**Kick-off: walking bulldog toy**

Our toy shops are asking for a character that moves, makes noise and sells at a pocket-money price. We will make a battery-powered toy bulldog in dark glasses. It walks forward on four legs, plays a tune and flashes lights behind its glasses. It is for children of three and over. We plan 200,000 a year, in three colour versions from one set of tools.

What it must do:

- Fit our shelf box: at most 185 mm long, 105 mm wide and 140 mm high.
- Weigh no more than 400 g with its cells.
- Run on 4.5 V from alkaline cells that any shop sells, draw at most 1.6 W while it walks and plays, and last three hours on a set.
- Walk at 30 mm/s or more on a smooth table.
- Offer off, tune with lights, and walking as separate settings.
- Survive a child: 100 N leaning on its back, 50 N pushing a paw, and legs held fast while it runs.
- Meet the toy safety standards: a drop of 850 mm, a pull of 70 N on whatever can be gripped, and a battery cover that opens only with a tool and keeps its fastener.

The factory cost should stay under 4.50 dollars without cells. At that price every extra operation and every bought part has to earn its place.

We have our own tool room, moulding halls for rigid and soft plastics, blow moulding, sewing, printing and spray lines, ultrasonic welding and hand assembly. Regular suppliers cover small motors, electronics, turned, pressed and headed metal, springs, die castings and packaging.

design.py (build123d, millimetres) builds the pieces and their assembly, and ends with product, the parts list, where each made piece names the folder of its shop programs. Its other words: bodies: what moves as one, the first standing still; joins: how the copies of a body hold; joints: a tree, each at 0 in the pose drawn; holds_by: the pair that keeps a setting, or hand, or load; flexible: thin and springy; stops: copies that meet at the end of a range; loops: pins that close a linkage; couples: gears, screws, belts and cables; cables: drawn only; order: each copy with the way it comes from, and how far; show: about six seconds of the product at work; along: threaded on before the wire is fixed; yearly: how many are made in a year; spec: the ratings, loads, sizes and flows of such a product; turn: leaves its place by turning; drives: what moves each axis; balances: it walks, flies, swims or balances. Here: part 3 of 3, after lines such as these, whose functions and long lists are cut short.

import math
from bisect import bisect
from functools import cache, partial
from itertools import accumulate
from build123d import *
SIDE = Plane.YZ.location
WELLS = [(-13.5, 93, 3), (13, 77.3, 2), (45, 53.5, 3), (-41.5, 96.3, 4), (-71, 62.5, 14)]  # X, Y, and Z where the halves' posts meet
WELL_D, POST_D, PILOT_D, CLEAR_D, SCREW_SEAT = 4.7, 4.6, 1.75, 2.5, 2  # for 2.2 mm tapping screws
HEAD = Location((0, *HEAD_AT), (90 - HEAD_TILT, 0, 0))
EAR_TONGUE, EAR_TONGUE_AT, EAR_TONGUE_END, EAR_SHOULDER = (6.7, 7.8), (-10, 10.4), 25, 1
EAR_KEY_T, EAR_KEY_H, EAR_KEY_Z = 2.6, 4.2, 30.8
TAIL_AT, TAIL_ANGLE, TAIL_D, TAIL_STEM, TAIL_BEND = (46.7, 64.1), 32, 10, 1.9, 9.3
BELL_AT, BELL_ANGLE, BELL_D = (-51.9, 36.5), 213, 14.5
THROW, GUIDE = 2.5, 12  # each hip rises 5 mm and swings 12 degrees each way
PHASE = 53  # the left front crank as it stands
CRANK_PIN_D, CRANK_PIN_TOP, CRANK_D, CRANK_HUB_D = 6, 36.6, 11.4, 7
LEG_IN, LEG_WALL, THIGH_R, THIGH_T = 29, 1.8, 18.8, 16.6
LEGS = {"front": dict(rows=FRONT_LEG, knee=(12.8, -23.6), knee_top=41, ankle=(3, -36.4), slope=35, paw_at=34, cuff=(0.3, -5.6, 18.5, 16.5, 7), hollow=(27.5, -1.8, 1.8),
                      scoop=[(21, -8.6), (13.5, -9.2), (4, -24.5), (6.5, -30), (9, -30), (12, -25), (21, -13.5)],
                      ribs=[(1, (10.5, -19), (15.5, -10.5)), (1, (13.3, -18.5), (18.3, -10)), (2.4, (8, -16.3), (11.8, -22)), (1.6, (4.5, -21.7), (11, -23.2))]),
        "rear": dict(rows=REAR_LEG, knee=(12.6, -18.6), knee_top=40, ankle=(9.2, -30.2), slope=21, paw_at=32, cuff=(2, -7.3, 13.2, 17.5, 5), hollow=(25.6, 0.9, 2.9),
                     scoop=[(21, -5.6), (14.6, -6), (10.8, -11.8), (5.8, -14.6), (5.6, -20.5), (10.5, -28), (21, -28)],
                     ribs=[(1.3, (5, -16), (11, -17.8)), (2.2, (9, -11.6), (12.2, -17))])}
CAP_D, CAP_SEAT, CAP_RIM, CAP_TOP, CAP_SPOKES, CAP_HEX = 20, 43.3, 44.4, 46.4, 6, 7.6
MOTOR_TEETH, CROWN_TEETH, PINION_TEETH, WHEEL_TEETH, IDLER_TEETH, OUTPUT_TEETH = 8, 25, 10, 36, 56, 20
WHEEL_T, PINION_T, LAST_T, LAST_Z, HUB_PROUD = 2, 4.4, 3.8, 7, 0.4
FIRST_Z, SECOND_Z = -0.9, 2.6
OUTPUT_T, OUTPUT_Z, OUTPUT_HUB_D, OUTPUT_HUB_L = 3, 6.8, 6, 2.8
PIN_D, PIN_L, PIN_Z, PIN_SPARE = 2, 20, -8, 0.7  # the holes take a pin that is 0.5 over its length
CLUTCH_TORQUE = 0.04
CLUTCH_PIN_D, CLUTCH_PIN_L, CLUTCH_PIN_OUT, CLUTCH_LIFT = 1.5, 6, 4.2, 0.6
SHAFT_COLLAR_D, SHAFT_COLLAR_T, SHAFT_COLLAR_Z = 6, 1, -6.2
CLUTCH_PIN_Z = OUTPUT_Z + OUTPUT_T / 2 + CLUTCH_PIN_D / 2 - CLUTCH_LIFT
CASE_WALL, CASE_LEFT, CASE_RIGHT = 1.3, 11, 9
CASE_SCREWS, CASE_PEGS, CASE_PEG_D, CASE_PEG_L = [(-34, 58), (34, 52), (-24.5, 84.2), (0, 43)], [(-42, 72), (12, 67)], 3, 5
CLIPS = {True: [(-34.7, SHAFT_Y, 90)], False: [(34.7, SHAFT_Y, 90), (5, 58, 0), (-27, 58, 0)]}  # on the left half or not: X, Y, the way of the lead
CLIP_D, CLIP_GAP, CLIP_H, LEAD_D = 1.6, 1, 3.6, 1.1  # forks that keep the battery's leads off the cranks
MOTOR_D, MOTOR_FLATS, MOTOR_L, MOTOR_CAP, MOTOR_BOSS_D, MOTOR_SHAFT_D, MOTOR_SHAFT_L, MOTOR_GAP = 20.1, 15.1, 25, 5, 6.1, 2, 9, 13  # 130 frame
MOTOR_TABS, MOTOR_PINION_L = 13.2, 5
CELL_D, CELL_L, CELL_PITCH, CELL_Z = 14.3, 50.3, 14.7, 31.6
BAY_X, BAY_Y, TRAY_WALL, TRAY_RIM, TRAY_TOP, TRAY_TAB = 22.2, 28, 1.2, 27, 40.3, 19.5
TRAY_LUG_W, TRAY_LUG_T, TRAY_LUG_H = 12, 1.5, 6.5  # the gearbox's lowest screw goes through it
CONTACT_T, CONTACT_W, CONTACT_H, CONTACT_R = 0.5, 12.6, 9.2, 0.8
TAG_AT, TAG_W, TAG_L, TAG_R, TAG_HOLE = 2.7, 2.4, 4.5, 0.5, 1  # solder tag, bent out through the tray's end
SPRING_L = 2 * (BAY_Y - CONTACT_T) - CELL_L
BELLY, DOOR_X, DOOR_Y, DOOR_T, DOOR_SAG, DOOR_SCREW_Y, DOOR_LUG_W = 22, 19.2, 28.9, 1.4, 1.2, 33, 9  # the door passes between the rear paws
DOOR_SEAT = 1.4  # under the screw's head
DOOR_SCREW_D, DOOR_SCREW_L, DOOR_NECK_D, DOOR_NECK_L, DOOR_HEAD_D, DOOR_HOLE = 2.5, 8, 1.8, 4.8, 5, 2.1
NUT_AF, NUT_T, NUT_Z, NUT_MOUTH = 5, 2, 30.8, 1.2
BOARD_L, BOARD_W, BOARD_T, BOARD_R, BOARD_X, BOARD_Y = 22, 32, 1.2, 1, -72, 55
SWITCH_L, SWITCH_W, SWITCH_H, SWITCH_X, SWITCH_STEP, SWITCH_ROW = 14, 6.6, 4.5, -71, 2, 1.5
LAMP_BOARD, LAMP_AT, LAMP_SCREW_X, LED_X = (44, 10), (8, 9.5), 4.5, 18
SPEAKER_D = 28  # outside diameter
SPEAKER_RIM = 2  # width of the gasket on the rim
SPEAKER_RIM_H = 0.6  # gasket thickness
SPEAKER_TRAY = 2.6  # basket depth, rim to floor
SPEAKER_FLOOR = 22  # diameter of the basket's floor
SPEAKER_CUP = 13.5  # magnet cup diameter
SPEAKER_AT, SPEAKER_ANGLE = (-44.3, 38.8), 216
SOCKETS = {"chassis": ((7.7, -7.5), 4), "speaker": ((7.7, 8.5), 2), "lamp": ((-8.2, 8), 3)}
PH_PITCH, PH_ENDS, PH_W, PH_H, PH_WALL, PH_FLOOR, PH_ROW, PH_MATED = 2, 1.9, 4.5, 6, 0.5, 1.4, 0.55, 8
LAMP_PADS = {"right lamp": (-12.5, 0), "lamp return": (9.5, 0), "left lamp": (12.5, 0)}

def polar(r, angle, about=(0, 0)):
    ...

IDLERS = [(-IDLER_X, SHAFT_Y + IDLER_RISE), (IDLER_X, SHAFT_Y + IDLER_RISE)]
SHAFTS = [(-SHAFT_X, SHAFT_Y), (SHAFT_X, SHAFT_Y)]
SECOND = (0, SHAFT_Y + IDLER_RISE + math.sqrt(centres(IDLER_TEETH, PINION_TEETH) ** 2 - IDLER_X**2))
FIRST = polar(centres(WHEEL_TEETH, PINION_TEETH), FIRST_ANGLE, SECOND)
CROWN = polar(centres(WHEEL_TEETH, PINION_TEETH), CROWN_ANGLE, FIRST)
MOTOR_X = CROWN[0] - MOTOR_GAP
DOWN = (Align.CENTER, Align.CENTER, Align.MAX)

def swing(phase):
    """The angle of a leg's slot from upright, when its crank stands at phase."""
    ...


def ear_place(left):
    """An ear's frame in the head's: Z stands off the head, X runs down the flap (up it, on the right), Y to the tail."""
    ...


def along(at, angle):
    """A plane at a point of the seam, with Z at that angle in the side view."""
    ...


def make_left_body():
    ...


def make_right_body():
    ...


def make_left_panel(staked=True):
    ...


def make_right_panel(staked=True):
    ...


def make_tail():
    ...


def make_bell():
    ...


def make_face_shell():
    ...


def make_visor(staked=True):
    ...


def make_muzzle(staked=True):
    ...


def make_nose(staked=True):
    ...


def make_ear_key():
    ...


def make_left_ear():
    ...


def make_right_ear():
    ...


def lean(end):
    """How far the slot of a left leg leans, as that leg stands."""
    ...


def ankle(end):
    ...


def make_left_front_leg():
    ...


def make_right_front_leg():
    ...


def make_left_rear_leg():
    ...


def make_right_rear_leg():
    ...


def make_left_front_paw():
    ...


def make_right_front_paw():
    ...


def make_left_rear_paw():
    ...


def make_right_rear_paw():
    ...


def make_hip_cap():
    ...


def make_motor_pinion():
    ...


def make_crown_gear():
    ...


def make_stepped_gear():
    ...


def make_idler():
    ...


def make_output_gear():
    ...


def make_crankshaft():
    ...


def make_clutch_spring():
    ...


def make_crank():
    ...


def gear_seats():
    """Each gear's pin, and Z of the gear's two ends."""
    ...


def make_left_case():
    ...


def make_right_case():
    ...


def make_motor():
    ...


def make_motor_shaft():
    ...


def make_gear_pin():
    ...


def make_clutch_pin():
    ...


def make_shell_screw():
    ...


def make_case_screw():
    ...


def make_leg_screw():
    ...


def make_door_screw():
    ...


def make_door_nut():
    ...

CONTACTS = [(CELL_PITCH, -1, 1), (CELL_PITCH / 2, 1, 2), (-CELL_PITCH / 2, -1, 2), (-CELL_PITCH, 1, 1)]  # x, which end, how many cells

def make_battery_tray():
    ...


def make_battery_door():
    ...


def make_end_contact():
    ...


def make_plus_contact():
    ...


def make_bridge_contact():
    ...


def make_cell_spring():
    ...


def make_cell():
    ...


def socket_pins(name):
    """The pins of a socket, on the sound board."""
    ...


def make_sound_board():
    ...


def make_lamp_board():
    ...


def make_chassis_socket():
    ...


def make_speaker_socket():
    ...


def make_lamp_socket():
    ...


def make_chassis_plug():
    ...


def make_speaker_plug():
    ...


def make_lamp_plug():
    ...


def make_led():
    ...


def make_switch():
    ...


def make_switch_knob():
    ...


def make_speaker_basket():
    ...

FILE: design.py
def make_speaker_cone():
    a, g, c = SPEAKER_D / 2 - SPEAKER_RIM, -SPEAKER_RIM_H, SPEAKER_CUP * 0.36
    roll, low = 0.07 * SPEAKER_D, -SPEAKER_TRAY + 0.6
    with BuildPart() as cone:
        with BuildSketch(Plane.XZ):  # rim, roll, cone and dome: one curve drawn twice, 0.25 mm apart
            with BuildLine():
                for up in (0, 0.25):
                    Line((a - 0.02, g + up), (a - 0.8, g + up))
                    ThreePointArc((a - 0.8, g + up), (a - 0.8 - roll / 2, g + up + 0.1 * roll), (a - 0.8 - roll, g + up))
                    Line((a - 0.8 - roll, g + up), (c, low + up))
                    ThreePointArc((c, low + up), (c / 2, low + up + 0.19 * c), (0, low + up + 0.25 * c))
                Line((a - 0.02, g), (a - 0.02, g + 0.25))
                Line((0, low + 0.25 * c), (0, low + 0.25 * c + 0.25))
            make_face()
        revolve(axis=Axis.Z)
    return cone.part


def make_speaker_gasket():
    with BuildPart() as gasket:
        Cylinder(SPEAKER_D / 2, SPEAKER_RIM_H, align=(Align.CENTER, Align.CENTER, Align.MAX))
        Cylinder(SPEAKER_D / 2 - SPEAKER_RIM, SPEAKER_RIM_H, align=(Align.CENTER, Align.CENTER, Align.MAX), mode=Mode.SUBTRACT)
    return gasket.part


def make_speaker_terminals():
    wide = (SPEAKER_FLOOR - SPEAKER_CUP) / 2 - 0.6
    with BuildPart() as terminals:
        with Locations((0, -(SPEAKER_FLOOR + SPEAKER_CUP) / 4, -SPEAKER_TRAY - 0.5)):
            Box(SPEAKER_CUP * 0.38, wide, 0.6, align=(Align.CENTER, Align.CENTER, Align.MAX))
        with Locations((-SPEAKER_CUP * 0.1, -(SPEAKER_FLOOR + SPEAKER_CUP) / 4, -SPEAKER_TRAY - 1.1),
                       (SPEAKER_CUP * 0.1, -(SPEAKER_FLOOR + SPEAKER_CUP) / 4, -SPEAKER_TRAY - 1.1)):
            Cylinder(min(wide, SPEAKER_CUP * 0.2) * 0.4, 0.2, align=(Align.CENTER, Align.CENTER, Align.MAX))  # solder
    return terminals.part


def make_capacitor():
    with BuildPart() as capacitor:
        Cylinder(2.4, 2, align=DOWN)
        with Locations((0, 0, -0.25)):
            Box(MOTOR_TABS + 0.4, 0.5, 0.5)  # leads
    return capacitor.part


# ---------------------------------------------------------------- places
def side(at, z=0.0, angle=0.0, flip=False):
    """A place in the side frame; flipped, its Z points to the dog's right."""
    return SIDE * Location((*at, z), (0, 0, angle)) * Rot(180 * flip, 0, 0)


def point(place, *at):
    return list((place * Pos(*at)).position)


def meshed(driver, angle, teeth, follower, other_teeth):
    """The angle at which a follower's teeth lie in the gaps of its driver's."""
    line = math.degrees(math.atan2(follower[1] - driver[1], follower[0] - driver[0]))
    return line + 180 + 180 / other_teeth - (angle - line) * teeth / other_teeth


FRONT_IDLER_TURN = meshed(SHAFTS[0], PHASE, OUTPUT_TEETH, IDLERS[0], IDLER_TEETH)
SECOND_TURN = meshed(IDLERS[0], FRONT_IDLER_TURN, IDLER_TEETH, SECOND, PINION_TEETH)
IDLER_TURNS = [FRONT_IDLER_TURN, meshed(SECOND, SECOND_TURN, PINION_TEETH, IDLERS[1], IDLER_TEETH)]
FIRST_TURN = meshed(SECOND, SECOND_TURN, WHEEL_TEETH, FIRST, PINION_TEETH)
CROWN_TURN = meshed(FIRST, FIRST_TURN, WHEEL_TEETH, CROWN, PINION_TEETH)
SHAFT_PLACES = [side(SHAFTS[0], 0, PHASE), side(SHAFTS[1], 0, PHASE + 180)]
RATIO = CROWN_TEETH / MOTOR_TEETH * (WHEEL_TEETH / PINION_TEETH) ** 2 * OUTPUT_TEETH / PINION_TEETH
# Each leg: its name, its end, the side that it is on, its shaft and its crank's phase. Diagonal legs step together.
GAIT = [("left front", "front", 1, SHAFTS[0], PHASE), ("right front", "front", -1, SHAFTS[0], PHASE + 180),
        ("left rear", "rear", 1, SHAFTS[1], PHASE + 180), ("right rear", "rear", -1, SHAFTS[1], PHASE)]
HIPS = [side(polar(THROW, phase, shaft), 0, swing(phase) - lean(end)) for _, end, _, shaft, phase in GAIT]


def on_hips(z):
    """A place on each hip's axis, with Z outward."""
    return [hip * Pos(0, 0, way * z) * Rot(0, 90 - 90 * way, 0) for hip, (_, _, way, _, _) in zip(HIPS, GAIT)]


PAW_PLACES = [hip * ankle(end) * Pos(0, 0, way * LEGS[end]["paw_at"]) * SIDE.inverse() for hip, (_, end, way, _, _) in zip(HIPS, GAIT)]
MOTOR = SIDE * Plane((MOTOR_X, CROWN[1], 0), (0, 1, 0), (1, 0, 0)).location
SPEAKER = SIDE * along(SPEAKER_AT, SPEAKER_ANGLE).location * Rot(0, 0, 180)
BOARD = Plane((0, BOARD_X, BOARD_Y + BOARD_T), (0, 1, 0), (0, 0, -1)).location  # the switch hangs under it, the sockets stand on it
SWITCH = BOARD * Pos(SWITCH_X - BOARD_X, 0, BOARD_T)
SOCKET_PLACES = {name: BOARD * Plane(at, (0, math.copysign(1, -at[0]), 0), (0, 0, -1)).location for name, (at, _) in SOCKETS.items()}
LAMPS = HEAD * Pos(0, *LAMP_AT)
EAR_KEYS = [HEAD * ear_place(way > 0) * Pos(way * EAR_TONGUE_AT[0], EAR_TONGUE_AT[1] - EAR_TONGUE[1] / 2 - 0.1, EAR_KEY_Z) * Plane.YZ.location for way in (1, -1)]
CELLS = [(CELL_PITCH, 1), (0, -1), (-CELL_PITCH, 1)]  # x, and the end at which its plus pole lies
CONTACT_PLACES = [Plane((x, end * BAY_Y, TRAY_RIM + CONTACT_H / 2), (end, 0, 0), (0, -end, 0)).location for x, end, _ in CONTACTS]

if __name__ == "__main__":
    ear_key, hip_cap, crank, shell_screw, case_screw, leg_screw = make_ear_key(), make_hip_cap(), make_crank(), make_shell_screw(), make_case_screw(), make_leg_screw()
    stepped_gear, idler, output_gear, crankshaft, gear_pin = make_stepped_gear(), make_idler(), make_output_gear(), make_crankshaft(), make_gear_pin()
    clutch_spring, clutch_pin = make_clutch_spring(), make_clutch_pin()
    bridge_contact, cell_spring, cell, led = make_bridge_contact(), make_cell_spring(), make_cell(), make_led()
    assembly = Compound(children=[
        SIDE * make_left_body(),  # Left body-1
        SIDE * make_right_body(),  # Right body-1
        SIDE * make_left_panel(),  # Left panel-1
        SIDE * make_right_panel(),  # Right panel-1
        side(TAIL_AT, 0, TAIL_ANGLE) * make_tail(),  # Tail-1
        side(BELL_AT, 0, BELL_ANGLE) * make_bell(),  # Bell-1
        HEAD * make_face_shell(),  # Face shell-1
        HEAD * make_visor(),  # Visor-1
        HEAD * make_muzzle(),  # Muzzle-1
        HEAD * make_nose(),  # Nose-1
        HEAD * ear_place(True) * make_left_ear(),  # Left ear-1
        HEAD * ear_place(False) * make_right_ear(),  # Right ear-1
        *[place * ear_key for place in EAR_KEYS],  # Ear key
        HIPS[0] * make_left_front_leg(),  # Left front leg-1
        HIPS[1] * make_right_front_leg(),  # Right front leg-1
        HIPS[2] * make_left_rear_leg(),  # Left rear leg-1
        HIPS[3] * make_right_rear_leg(),  # Right rear leg-1
        PAW_PLACES[0] * make_left_front_paw(),  # Left front paw-1
        PAW_PLACES[1] * make_right_front_paw(),  # Right front paw-1
        PAW_PLACES[2] * make_left_rear_paw(),  # Left rear paw-1
        PAW_PLACES[3] * make_right_rear_paw(),  # Right rear paw-1
        *[place * hip_cap for place in on_hips(CAP_SEAT)],  # Hip cap
        *[place * leg_screw for place in on_hips(CRANK_PIN_TOP)],  # Leg screw
        *[side(shaft, 0, phase, way < 0) * crank for _, _, way, shaft, phase in GAIT],  # Crank
        *[place * crankshaft for place in SHAFT_PLACES],  # Crankshaft
        *[place * Pos(0, 0, SHAFT_COLLAR_Z) * clutch_spring for place in SHAFT_PLACES],  # Clutch spring
        *[place * Pos(0, 0, OUTPUT_Z) * output_gear for place in SHAFT_PLACES],  # Output gear
        *[place * Location((CLUTCH_PIN_OUT, 0, CLUTCH_PIN_Z), (0, -90, 0)) * clutch_pin for place in SHAFT_PLACES],  # Clutch pin
        *[side(at, LAST_Z, turn) * idler for at, turn in zip(IDLERS, IDLER_TURNS)],  # Idler
        side(FIRST, FIRST_Z, FIRST_TURN) * stepped_gear,  # Stepped gear-1
        side(SECOND, SECOND_Z, SECOND_TURN) * stepped_gear,  # Stepped gear-2
        side(CROWN, 0, CROWN_TURN) * make_crown_gear(),  # Crown gear-1
        *[side(at, PIN_Z) * gear_pin for at, _, _ in gear_seats()],  # Gear pin
        MOTOR * make_motor(),  # Motor-1
        MOTOR * make_motor_shaft(),  # Motor shaft-1
        MOTOR * Location((0, 0, MOTOR_SHAFT_L - MOTOR_PINION_L), -CROWN_TURN * CROWN_TEETH / MOTOR_TEETH) * make_motor_pinion(),  # Motor pinion-1
        MOTOR * Pos(0, 0, -MOTOR_L - 3) * make_capacitor(),  # Capacitor-1
        SIDE * make_left_case(),  # Left case-1
        SIDE * make_right_case(),  # Right case-1
        *[side(at, -CASE_RIGHT, flip=True) * case_screw for at in CASE_SCREWS[:-1]],  # Case screw
        side(CASE_SCREWS[-1], -CASE_RIGHT - TRAY_LUG_T, flip=True) * case_screw,  # Case screw-4
        *[side((x, y), joint - SCREW_SEAT, flip=True) * shell_screw for x, y, joint in WELLS],  # Shell screw
        *[LAMPS * Pos(way * LAMP_SCREW_X, 0) * Rot(180, 0, 0) * shell_screw for way in (-1, 1)],  # Shell screw
        Location((0, DOOR_SCREW_Y, TRAY_RIM - DOOR_SEAT), (180, 0, 0)) * make_door_screw(),  # Door screw-1
        Pos(0, DOOR_SCREW_Y, NUT_Z) * make_door_nut(),  # Door nut-1
        Pos() * make_battery_tray(),  # Battery tray-1
        Pos() * make_battery_door(),  # Battery door-1
        CONTACT_PLACES[0] * make_end_contact(),  # End contact-1
        CONTACT_PLACES[1] * bridge_contact,  # Bridge contact-1
        CONTACT_PLACES[2] * Rot(0, 0, 180) * bridge_contact,  # Bridge contact-2
        CONTACT_PLACES[3] * make_plus_contact(),  # Plus contact-1
        *[Location((x, -end * (BAY_Y - CONTACT_T), CELL_Z), (-90 * end, 0, 0)) * cell_spring for x, end in CELLS],  # Cell spring
        *[Location((x, -end * (BAY_Y - CONTACT_T - SPRING_L), CELL_Z), (-90 * end, 0, 0)) * cell for x, end in CELLS],  # Cell
        BOARD * make_sound_board(),  # Sound board-1
        SWITCH * make_switch(),  # Switch-1
        SWITCH * Pos(-SWITCH_STEP, 0, SWITCH_H) * make_switch_knob(),  # Switch knob-1
        SOCKET_PLACES["chassis"] * make_chassis_socket(),  # Chassis socket-1
        SOCKET_PLACES["speaker"] * make_speaker_socket(),  # Speaker socket-1
        SOCKET_PLACES["lamp"] * make_lamp_socket(),  # Lamp socket-1
        SOCKET_PLACES["chassis"] * make_chassis_plug(),  # Chassis plug-1
        SOCKET_PLACES["speaker"] * make_speaker_plug(),  # Speaker plug-1
        SOCKET_PLACES["lamp"] * make_lamp_plug(),  # Lamp plug-1
        LAMPS * make_lamp_board(),  # Lamp board-1
        *[LAMPS * Pos(way * LED_X, 0, BOARD_T) * led for way in (1, -1)],  # LED
        SPEAKER * make_speaker_basket(),  # Speaker basket-1
        SPEAKER * make_speaker_cone(),  # Speaker cone-1
        SPEAKER * make_speaker_gasket(),  # Speaker gasket-1
        SPEAKER * make_speaker_terminals(),  # Speaker terminals-1
    ])

LEFT, RIGHT, AHEAD, BEHIND, ABOVE, BELOW = [1, 0, 0], [-1, 0, 0], [0, -1, 0], [0, 1, 0], [0, 0, 1], [0, 0, -1]
MATT, GLOSS, SMOKE, WHITE = "#232324 plastic", "#0c0c0d plastic", "#17130f plastic", "#dcdce6 plastic"
MOTOR_NAME = "small brushed DC motor 130, 6 V, 12500 rpm"
SPEAKER_NAME = "small loudspeaker 28 x 5, 8 ohm, 0.5 W"
SWITCH_NAME = "slide switch DP3T, 3 positions, 1 A 30 V, 2 mm travel, ribbed knob"


def way_of(place, *way):
    return [a - b for a, b in zip(point(place, *way), point(place, 0, 0, 0))]


def made(material, finish, *names, **more):
    return {name: {"folder": name.lower().replace(" ", "_"), "material": material, "finish": finish, **more} for name in names}


def put(copies, way=None, travel=30):
    return {"put": [copies] if isinstance(copies, str) else copies, **({"from": way, "travel": travel} if way else {})}


def copies(name, *numbers):
    return [f"{name}-{k}" for k in numbers]


def hinge(name, on, at, axis=LEFT):
    return {"name": name, "type": "hinge", "on": on, "moves": name, "at": at, "axis": axis}


def couple(follows, drive, ratio, *between):
    return {"follows": follows, "drive": drive, "ratio": ratio, "between": list(between)}

def lead(colour, start, way, stations, name, number):
    """A 26 AWG lead that is soldered to its terminal before the unit is fitted, and is crimped in one way of a plug."""
    end = point(BOARD, *socket_pins(name)[number - 1], -PH_MATED)
    return {"d": LEAD_D, "finish": f"{colour} plastic", "through": [["frame", start, way], *(["frame", at, heading] for at, heading in stations), ["frame", end, BELOW]]}


def tag(k):
    """The hole in a contact's solder tag."""
    return point(CONTACT_PLACES[k], TAG_AT, CONTACT_H / 2 + TAG_R + CONTACT_T, TAG_W / 2 - TAG_R - TAG_L)


def clipped(left, *headings):
    """The stations of a lead in the forks on one side of the gearbox."""
    x = CASE_LEFT + CLIP_H - 1 if left else 1 - CASE_RIGHT - CLIP_H
    return [([x, y, z], heading) for (y, z, _), heading in zip(CLIPS[left], headings)]


def leg_copies(k):
    name = GAIT[k - 1][0].capitalize()
    return f"{name} leg-1", f"{name} paw-1", f"Hip cap-{k}"


def outward(k):
    return [GAIT[k - 1][2], 0, 0]


NOSE_WAY, NAPE_WAY, SPEAKER_BACK, FOUR = way_of(HEAD, 0, 0, 1), way_of(HEAD, 0, 0, -1), way_of(SPEAKER, 0, 0, -1), (1, 2, 3, 4)
SPRUNG_CONTACTS = ("End contact-1", "Bridge contact-1", "Bridge contact-2")
SOCKET_COPIES, PLUG_COPIES = ([f"{name.capitalize()} {part}-1" for name in SOCKETS] for part in ("socket", "plug"))

product = {
    "name": "Walking toy bulldog with light and music",
    "yearly": 200000,
    "pieces": {
        **made("ABS", MATT, "Left body", "Right body", "Face shell", "Left front leg", "Right front leg",
               "Left rear leg", "Right rear leg", "Battery tray", "Battery door", "Ear key"),
        **made("ABS", GLOSS, "Left front paw", "Right front paw", "Left rear paw", "Right rear paw"),
        **made("ABS", GLOSS, "Left panel", "Right panel", set=True),
        **made("ABS", WHITE, "Muzzle", set=True),
        **made("PC", SMOKE, "Visor", "Nose", set=True),  # tinted, not opaque: the lamps shine through the visor
        **made("PC", SMOKE, "Bell"),
        **made("TPE", "#e2e2ea rubber", "Left ear", "Right ear"),  # Shore A 85, 10 MPa at break
        **made("TPE", "#232324 rubber", "Tail"),  # Shore A 85
        **made("ABS", "silver paint", "Hip cap"),
        **made("ABS", "#e8c832 plastic", "Left case", "Right case"),
        **made("acetal (POM)", "white plastic", "Motor pinion", "Crown gear", "Stepped gear", "Idler", "Output gear"),
        **made("acetal (POM)", "black plastic", "Crank"),
        **made("cold-heading steel C10C", "nickel", "Crankshaft"),
        **made("steel DC01", "nickel", "End contact", "Bridge contact", "Plus contact"),
        **made("spring steel", "nickel", "Cell spring"),
        **made("spring steel", "steel", "Clutch spring"),
        **made("FR4", "green", "Sound board", "Lamp board"),
        "Motor": {"bought": MOTOR_NAME, "material": "steel", "finish": "zinc steel", "grams": 16.6},
        "Motor shaft": {"bought": MOTOR_NAME, "material": "steel", "finish": "steel", "grams": 0.27},
        "Capacitor": {"bought": "ceramic disc capacitor 100 nF 50 V", "material": "ceramic", "finish": "#c8782a plastic", "grams": 0.15},
        "Switch": {"bought": SWITCH_NAME, "material": "zinc steel", "finish": "zinc steel", "grams": 1.1},
        "Switch knob": {"bought": SWITCH_NAME, "material": "pom", "finish": "black plastic", "grams": 0.18},
        "Speaker basket": {"bought": SPEAKER_NAME, "material": "zinc steel", "finish": "zinc steel", "grams": 5.2},
        "Speaker cone": {"bought": SPEAKER_NAME, "material": "paper or polyester film", "finish": "black", "grams": 0.16, "flexible": True},
        "Speaker gasket": {"bought": SPEAKER_NAME, "material": "grey board", "finish": "grey", "grams": 0.08},
        "Speaker terminals": {"bought": SPEAKER_NAME, "material": "epoxy board with solder pads", "finish": "green", "grams": 0.03},
        **{f"{name.capitalize()} socket": {"bought": f"JST PH socket B{ways}B-PH-K, 2 A", "material": "PA6", "finish": "white plastic", "grams": 0.06 * ways}
           for name, (_, ways) in SOCKETS.items()},
        **{f"{name.capitalize()} plug": {"bought": f"JST PH plug PHR-{ways} with crimp contacts, 2 A", "material": "PA6", "finish": "white plastic", "grams": 0.06 * ways}
           for name, (_, ways) in SOCKETS.items()},
        "LED": {"bought": "LED 3"},
        "Cell": {"bought": "CELL AA", "grams": 23},
        "Gear pin": {"bought": "ISO2338 2x20"},
        "Clutch pin": {"bought": "ISO2338 1.5x6"},
        "Door nut": {"bought": "ISO4032 M2.5"},
        "Door screw": {"bought": "captive pan-head screw M2.5 x 8 with a necked shank", "material": "steel", "finish": "nickel", "grams": 0.45,
                       "threads": [{"male": True, "d": DOOR_SCREW_D, "pitch": 0.45, "from": [0, 0, -DOOR_NECK_L], "to": [0, 0, -DOOR_SCREW_L]}]},
        "Shell screw": {"bought": "TAPPING 2.2x8"},
        "Case screw": {"bought": "TAPPING 2.2x16"},
        "Leg screw": {"bought": "washer-head tapping screw for plastics 2.6 x 8", "material": "steel", "finish": "zinc steel", "grams": 0.6,
                      "threads": [{"male": True, "d": 2.6, "pitch": -1.1, "from": [0, 0, 0], "to": [0, 0, -8]}]},
    },
    "bodies": {
        "frame": ["Left body-1"],
        "front crank": ["Crankshaft-1", "Output gear-1", "Clutch spring-1", "Clutch pin-1", *copies("Crank", 1, 2), *copies("Leg screw", 1, 2)],
        "rear crank": ["Crankshaft-2", "Output gear-2", "Clutch spring-2", "Clutch pin-2", *copies("Crank", 3, 4), *copies("Leg screw", 3, 4)],
        **{f"{GAIT[k - 1][0]} hip": list(leg_copies(k)) for k in FOUR},
        "front idler": ["Idler-1"], "rear idler": ["Idler-2"], "second gear": ["Stepped gear-2"], "first gear": ["Stepped gear-1"], "crown gear": ["Crown gear-1"],
        "motor": ["Motor shaft-1", "Motor pinion-1"],
        "switch": ["Switch knob-1"],
    },
    "joins": [
        ["Left panel-1", "Left body-1", "stake"], ["Right panel-1", "Right body-1", "stake"],
        *[[name, "Face shell-1", "stake"] for name in ("Visor-1", "Muzzle-1", "Nose-1")],
        ["Ear key-1", "Left ear-1", "press"], ["Ear key-2", "Right ear-1", "press"],
        *[[name, leg, "snap"] for leg, *others in map(leg_copies, FOUR) for name in others],
        *[[f"Crank-{k}", f"Crankshaft-{(k + 1) // 2}", "press"] for k in FOUR],
        *[[f"Clutch pin-{k}", f"Crankshaft-{k}", "press"] for k in (1, 2)],
        ["Motor pinion-1", "Motor shaft-1", "press"],
        *[[name, "Battery tray-1", "press"] for name in (*SPRUNG_CONTACTS, "Plus contact-1", "Door nut-1")],
        *[[f"Cell spring-{k}", plate, "crimp"] for k, plate in enumerate(SPRUNG_CONTACTS, 1)],
        *[[name, "Sound board-1", "solder"] for name in SOCKET_COPIES],
        *[[name, other, "press"] for name, other in zip(PLUG_COPIES, SOCKET_COPIES)],
        ["Switch-1", "Sound board-1", "solder"], ["LED-1", "Lamp board-1", "solder"], ["LED-2", "Lamp board-1", "solder"], ["Capacitor-1", "Motor-1", "solder"],
    ],
    "joints": [
        hinge("front crank", "frame", [0, *SHAFTS[0]]), hinge("rear crank", "frame", [0, *SHAFTS[1]]),
        *[hinge(f"{name} hip", f"{end} crank", point(hip, 0, 0, way * (LEG_IN + 4))) for hip, (name, end, way, _, _) in zip(HIPS, GAIT)],
        hinge("front idler", "frame", [LAST_Z, *IDLERS[0]]), hinge("rear idler", "frame", [LAST_Z, *IDLERS[1]]),
        hinge("second gear", "frame", [SECOND_Z + WHEEL_T, *SECOND]), hinge("first gear", "frame", [FIRST_Z + WHEEL_T, *FIRST]),
        hinge("crown gear", "frame", [0, *CROWN]),
        hinge("motor", "frame", point(MOTOR, 0, 0, 0), BEHIND),
        {"name": "switch", "type": "slide", "on": "frame", "moves": "switch", "at": point(SWITCH, 0, 0, SWITCH_H),
         "axis": BEHIND, "range": [0, 2 * SWITCH_STEP], "holds_by": ["Switch knob-1", "Switch-1"]},
    ],
    "stops": [{"joint": "switch", "at": at, "between": ["Switch knob-1", "Switch-1"]} for at in (0, 2 * SWITCH_STEP)],
    # The slot in each thigh slides on a post of the body
    "loops": [{"between": [f"{name} hip", "frame"], "type": "slot", "at": [way * (LEG_IN + 2), x, y + GUIDE], "axis": LEFT,
               "along": [0, *polar(1, 90 + swing(phase))]} for name, _, way, (x, y), phase in GAIT],
    "couples": [
        couple("front idler", "front crank", -OUTPUT_TEETH / IDLER_TEETH, "Idler-1", "Output gear-1"),
        couple("second gear", "front idler", -IDLER_TEETH / PINION_TEETH, "Stepped gear-2", "Idler-1"),
        couple("rear idler", "second gear", -PINION_TEETH / IDLER_TEETH, "Idler-2", "Stepped gear-2"),
        couple("rear crank", "rear idler", -IDLER_TEETH / OUTPUT_TEETH, "Output gear-2", "Idler-2"),
        couple("first gear", "second gear", -WHEEL_TEETH / PINION_TEETH, "Stepped gear-1", "Stepped gear-2"),
        couple("crown gear", "first gear", -WHEEL_TEETH / PINION_TEETH, "Crown gear-1", "Stepped gear-1"),
        couple("motor", "crown gear", -CROWN_TEETH / MOTOR_TEETH, "Motor pinion-1", "Crown gear-1"),
    ],
    # Behind the cells' resistance, diode and fuse the motor gives 0.7 mN m running and 1.8 at stall, through gears that pass 60%: 34 and 87 mN m.
    # The ratings are for both shafts together, whose two clutches slip before that stall. Walking asks about 20 mN m: 75 turns a minute, and 40 mm a second.
    "drives": [{"joint": "front crank", "by": ["Motor-1", "Motor shaft-1"], "rated": 0.6 * RATIO * 0.0007, "peak": 2 * CLUTCH_TORQUE, "speed": 450}],
    "balances": True,
    # One rail: 4.5 V from three AA cells, 0.33 A running and 0.65 A as the motor starts, through a diode and a 0.5 A resettable fuse on the sound board.
    # The switch is the stop: off breaks the battery's lead. One pole feeds the sound chip in both on positions, the other the motor in the second.
    # Chassis plug: the battery's two leads, and the motor's two, 0.2 A walking and 0.4 A for a moment each time that a clutch lets go.
    # Speaker plug: two leads from the chip's transistor and its 12 ohm resistor, 0.2 A peak, which is 0.16 W in the coil at half duty.
    # Lamp plug: two chip outputs and a return (8 mA each); their loop lets the plug go in while the face is held 40 mm off.
    "cables": [
        lead("red", tag(3), ABOVE, [*clipped(False, ABOVE, AHEAD, AHEAD), ([-11.5, -45, 61], [0, -1, 0.3]), ([-11.5, -59, 70], [0, -1, 0.3])], "chassis", 1),
        lead("black", tag(0), ABOVE, [*clipped(True, ABOVE), ([11, -41, 57], [-0.5, -0.7, 0.5]), ([-4, -53, 62], [-0.6, -1, 0.1]), ([-8, -60, 69], [0, -1, 0.6])], "chassis", 2),
        lead("blue", point(MOTOR, -MOTOR_TABS / 2, 0.6, -MOTOR_L - 3), AHEAD, [([-2.5, -62, 72], [-1, -0.6, 0])], "chassis", 3),
        lead("orange", point(MOTOR, MOTOR_TABS / 2, -0.6, -MOTOR_L - 3), AHEAD, [([-3, -67, 78], [-0.2, -0.2, -1])], "chassis", 4),
        *[lead("yellow", point(SPEAKER, -way * 1.4, -8.9, -3.9), SPEAKER_BACK, [([4 + 2 * way, -44, 55], [0.3, -0.5, 1]), ([8.5 + way, -53, 62], [0.2, -1, 0.3]),
                                                                                ([8.5 + way, -61, 70], AHEAD)], "speaker", number)
          for way, number in ((-1, 1), (1, 2))],
        *[lead(colour, point(LAMPS, *LAMP_PADS[pad], 0), NAPE_WAY, [([x, -60, 95], [0, 1, -0.4]), ([x + 4, -59, 82], [0, -1, -0.7]), ([x + 1, -76, 78], [0, -1, -0.5])],
               "lamp", number)
          for colour, pad, x, number in (("green", "right lamp", 6, 1), ("black", "lamp return", 8, 2), ("white", "left lamp", 10, 3))],
    ],
    "order": [
        {"group": "motor", "steps": [put(["Motor-1", "Motor shaft-1"]), put("Motor pinion-1", BEHIND, 10), put("Capacitor-1", AHEAD, 10)]},
        *[{"group": f"shaft {k}", "steps": [put(f"Crankshaft-{k}"), put(f"Clutch spring-{k}", LEFT, 35), put(f"Output gear-{k}", LEFT),
                                            put(f"Clutch pin-{k}", way_of(place, 1, 0, 0), 10)]} for k, place in enumerate(SHAFT_PLACES, 1)],
        # The shafts go in timed: each clutch pin points at its arrow, and so at the other shaft
        {"group": "gearbox", "steps": [
            put("Right case-1"), put(copies("Gear pin", 1, 2, 3, 4, 5), LEFT), put("Crown gear-1", LEFT),
            put("@motor", LEFT), put("Stepped gear-1", LEFT), put("Stepped gear-2", LEFT),
            put(copies("Idler", 1, 2), LEFT), put("@shaft 1", LEFT, 45), put("@shaft 2", LEFT, 45),
            put("Left case-1", LEFT), put(copies("Case screw", 1, 2, 3), RIGHT),
            put(copies("Crank", 1, 3), LEFT), put(copies("Crank", 2, 4), RIGHT)]},
        *[{"group": f"contact {k}", "steps": [put(plate), put(f"Cell spring-{k}", [0, end, 0], 10)]}
          for k, plate, (_, end) in zip((1, 2, 3), SPRUNG_CONTACTS, CELLS)],
        {"group": "chassis", "steps": [put("Battery tray-1"), *[put(f"@contact {k}", BELOW, 15) for k in (1, 2, 3)],
                                       put("Plus contact-1", BELOW, 15), put("Door nut-1", ABOVE, 12), put("@gearbox", ABOVE), put("Case screw-4", RIGHT)]},
        {"group": "board", "steps": [put("Sound board-1"), put(["Switch-1", "Switch knob-1"], BELOW, 10), put(SOCKET_COPIES, ABOVE, 10)]},
        {"group": "lamps", "steps": [put("Lamp board-1"), put(copies("LED", 1, 2), NOSE_WAY, 10)]},
        {"group": "face", "steps": [put("Face shell-1"), *[put(name, NOSE_WAY, 45) for name in ("Muzzle-1", "Nose-1", "Visor-1")],
                                    put("@lamps", NAPE_WAY), put(copies("Shell screw", 6, 7), NAPE_WAY)]},
        {"group": "right half", "steps": [put("Right body-1"), put("Right panel-1", RIGHT, 20),
                                          put("Right ear-1", way_of(HEAD * ear_place(False), 0, 0, 1), 20), put("Ear key-2", NOSE_WAY, 20)]},
        *[{"group": f"leg {k}", "steps": [put(leg_copies(k)[0]), put(leg_copies(k)[1], way_of(PAW_PLACES[k - 1], 0, 0, -1), 20)]} for k in FOUR],
        put("Left body-1"), put("Left panel-1", LEFT, 20), put("Left ear-1", way_of(HEAD * ear_place(True), 0, 0, 1), 20),
        put("Ear key-1", NOSE_WAY, 20), put("@chassis", RIGHT, 80),
        put([f"Speaker {part}-1" for part in ("basket", "cone", "gasket", "terminals")], RIGHT, 45), put("@board", RIGHT, 45), put(["Tail-1", "Bell-1"], RIGHT, 45),
        put(PLUG_COPIES, ABOVE, 8),
        {"put": ["@face"], "path": [[-4, 0, 0], [0, 40 * NOSE_WAY[1], 40 * NOSE_WAY[2]]]},
        {"put": ["@right half"], "path": [[-4, 0, 0], [-56, NAPE_WAY[1], NAPE_WAY[2]]]}, put(copies("Shell screw", 1, 2, 3, 4, 5), RIGHT, 60),
        *[put(name, outward(k), 35) for k in FOUR for name in (f"@leg {k}", f"Leg screw-{k}", f"Hip cap-{k}")],
        *[{"put": [name], "path": [[-2.7 * way, 0, -2.7], [0, 0, -25]]} for name, way in (("Cell-1", 1), ("Cell-3", -1))], put("Cell-2", BELOW, 25),
        {"put": ["Battery door-1"], "turn": {"at": [0, -DOOR_Y, BELLY + 1], "axis": LEFT, "angle": -9}, "path": [[0, 2.2, 0], [0, 0, -25]]},
        put("Door screw-1", BELOW, 20),
    ],
    "show": [{"move": {"switch": SWITCH_STEP}, "seconds": 0.4}, {"light": True, "seconds": 0.6}, {"move": {"switch": 2 * SWITCH_STEP}, "seconds": 0.4},
             {"move": {"front crank": 1800}, "seconds": 4.6, "steady": True}],
    "spec": {"size": [94, 165, 121], "grams": 344, "volts": 4.5, "watts": 1.6,
             # A child leans on its back, pushes a paw, and pulls at what stands out with the 70 N of the toy standards
             "loads": [{"on": "Left body-1", "newtons": 100, "way": BELOW, "at": [3, -16, 103]}, {"on": "Left front paw-1", "newtons": 50, "way": BEHIND},
                       {"on": "Tail-1", "newtons": 70, "way": [0, *polar(1, TAIL_ANGLE)]},
                       {"on": "Hip cap-1", "newtons": 70, "way": LEFT, "at": point(HIPS[0], 0, 0, CAP_TOP)},
                       {"on": "Left ear-1", "newtons": 70, "way": way_of(HEAD * ear_place(True), 0, 0, 1)}]},
}
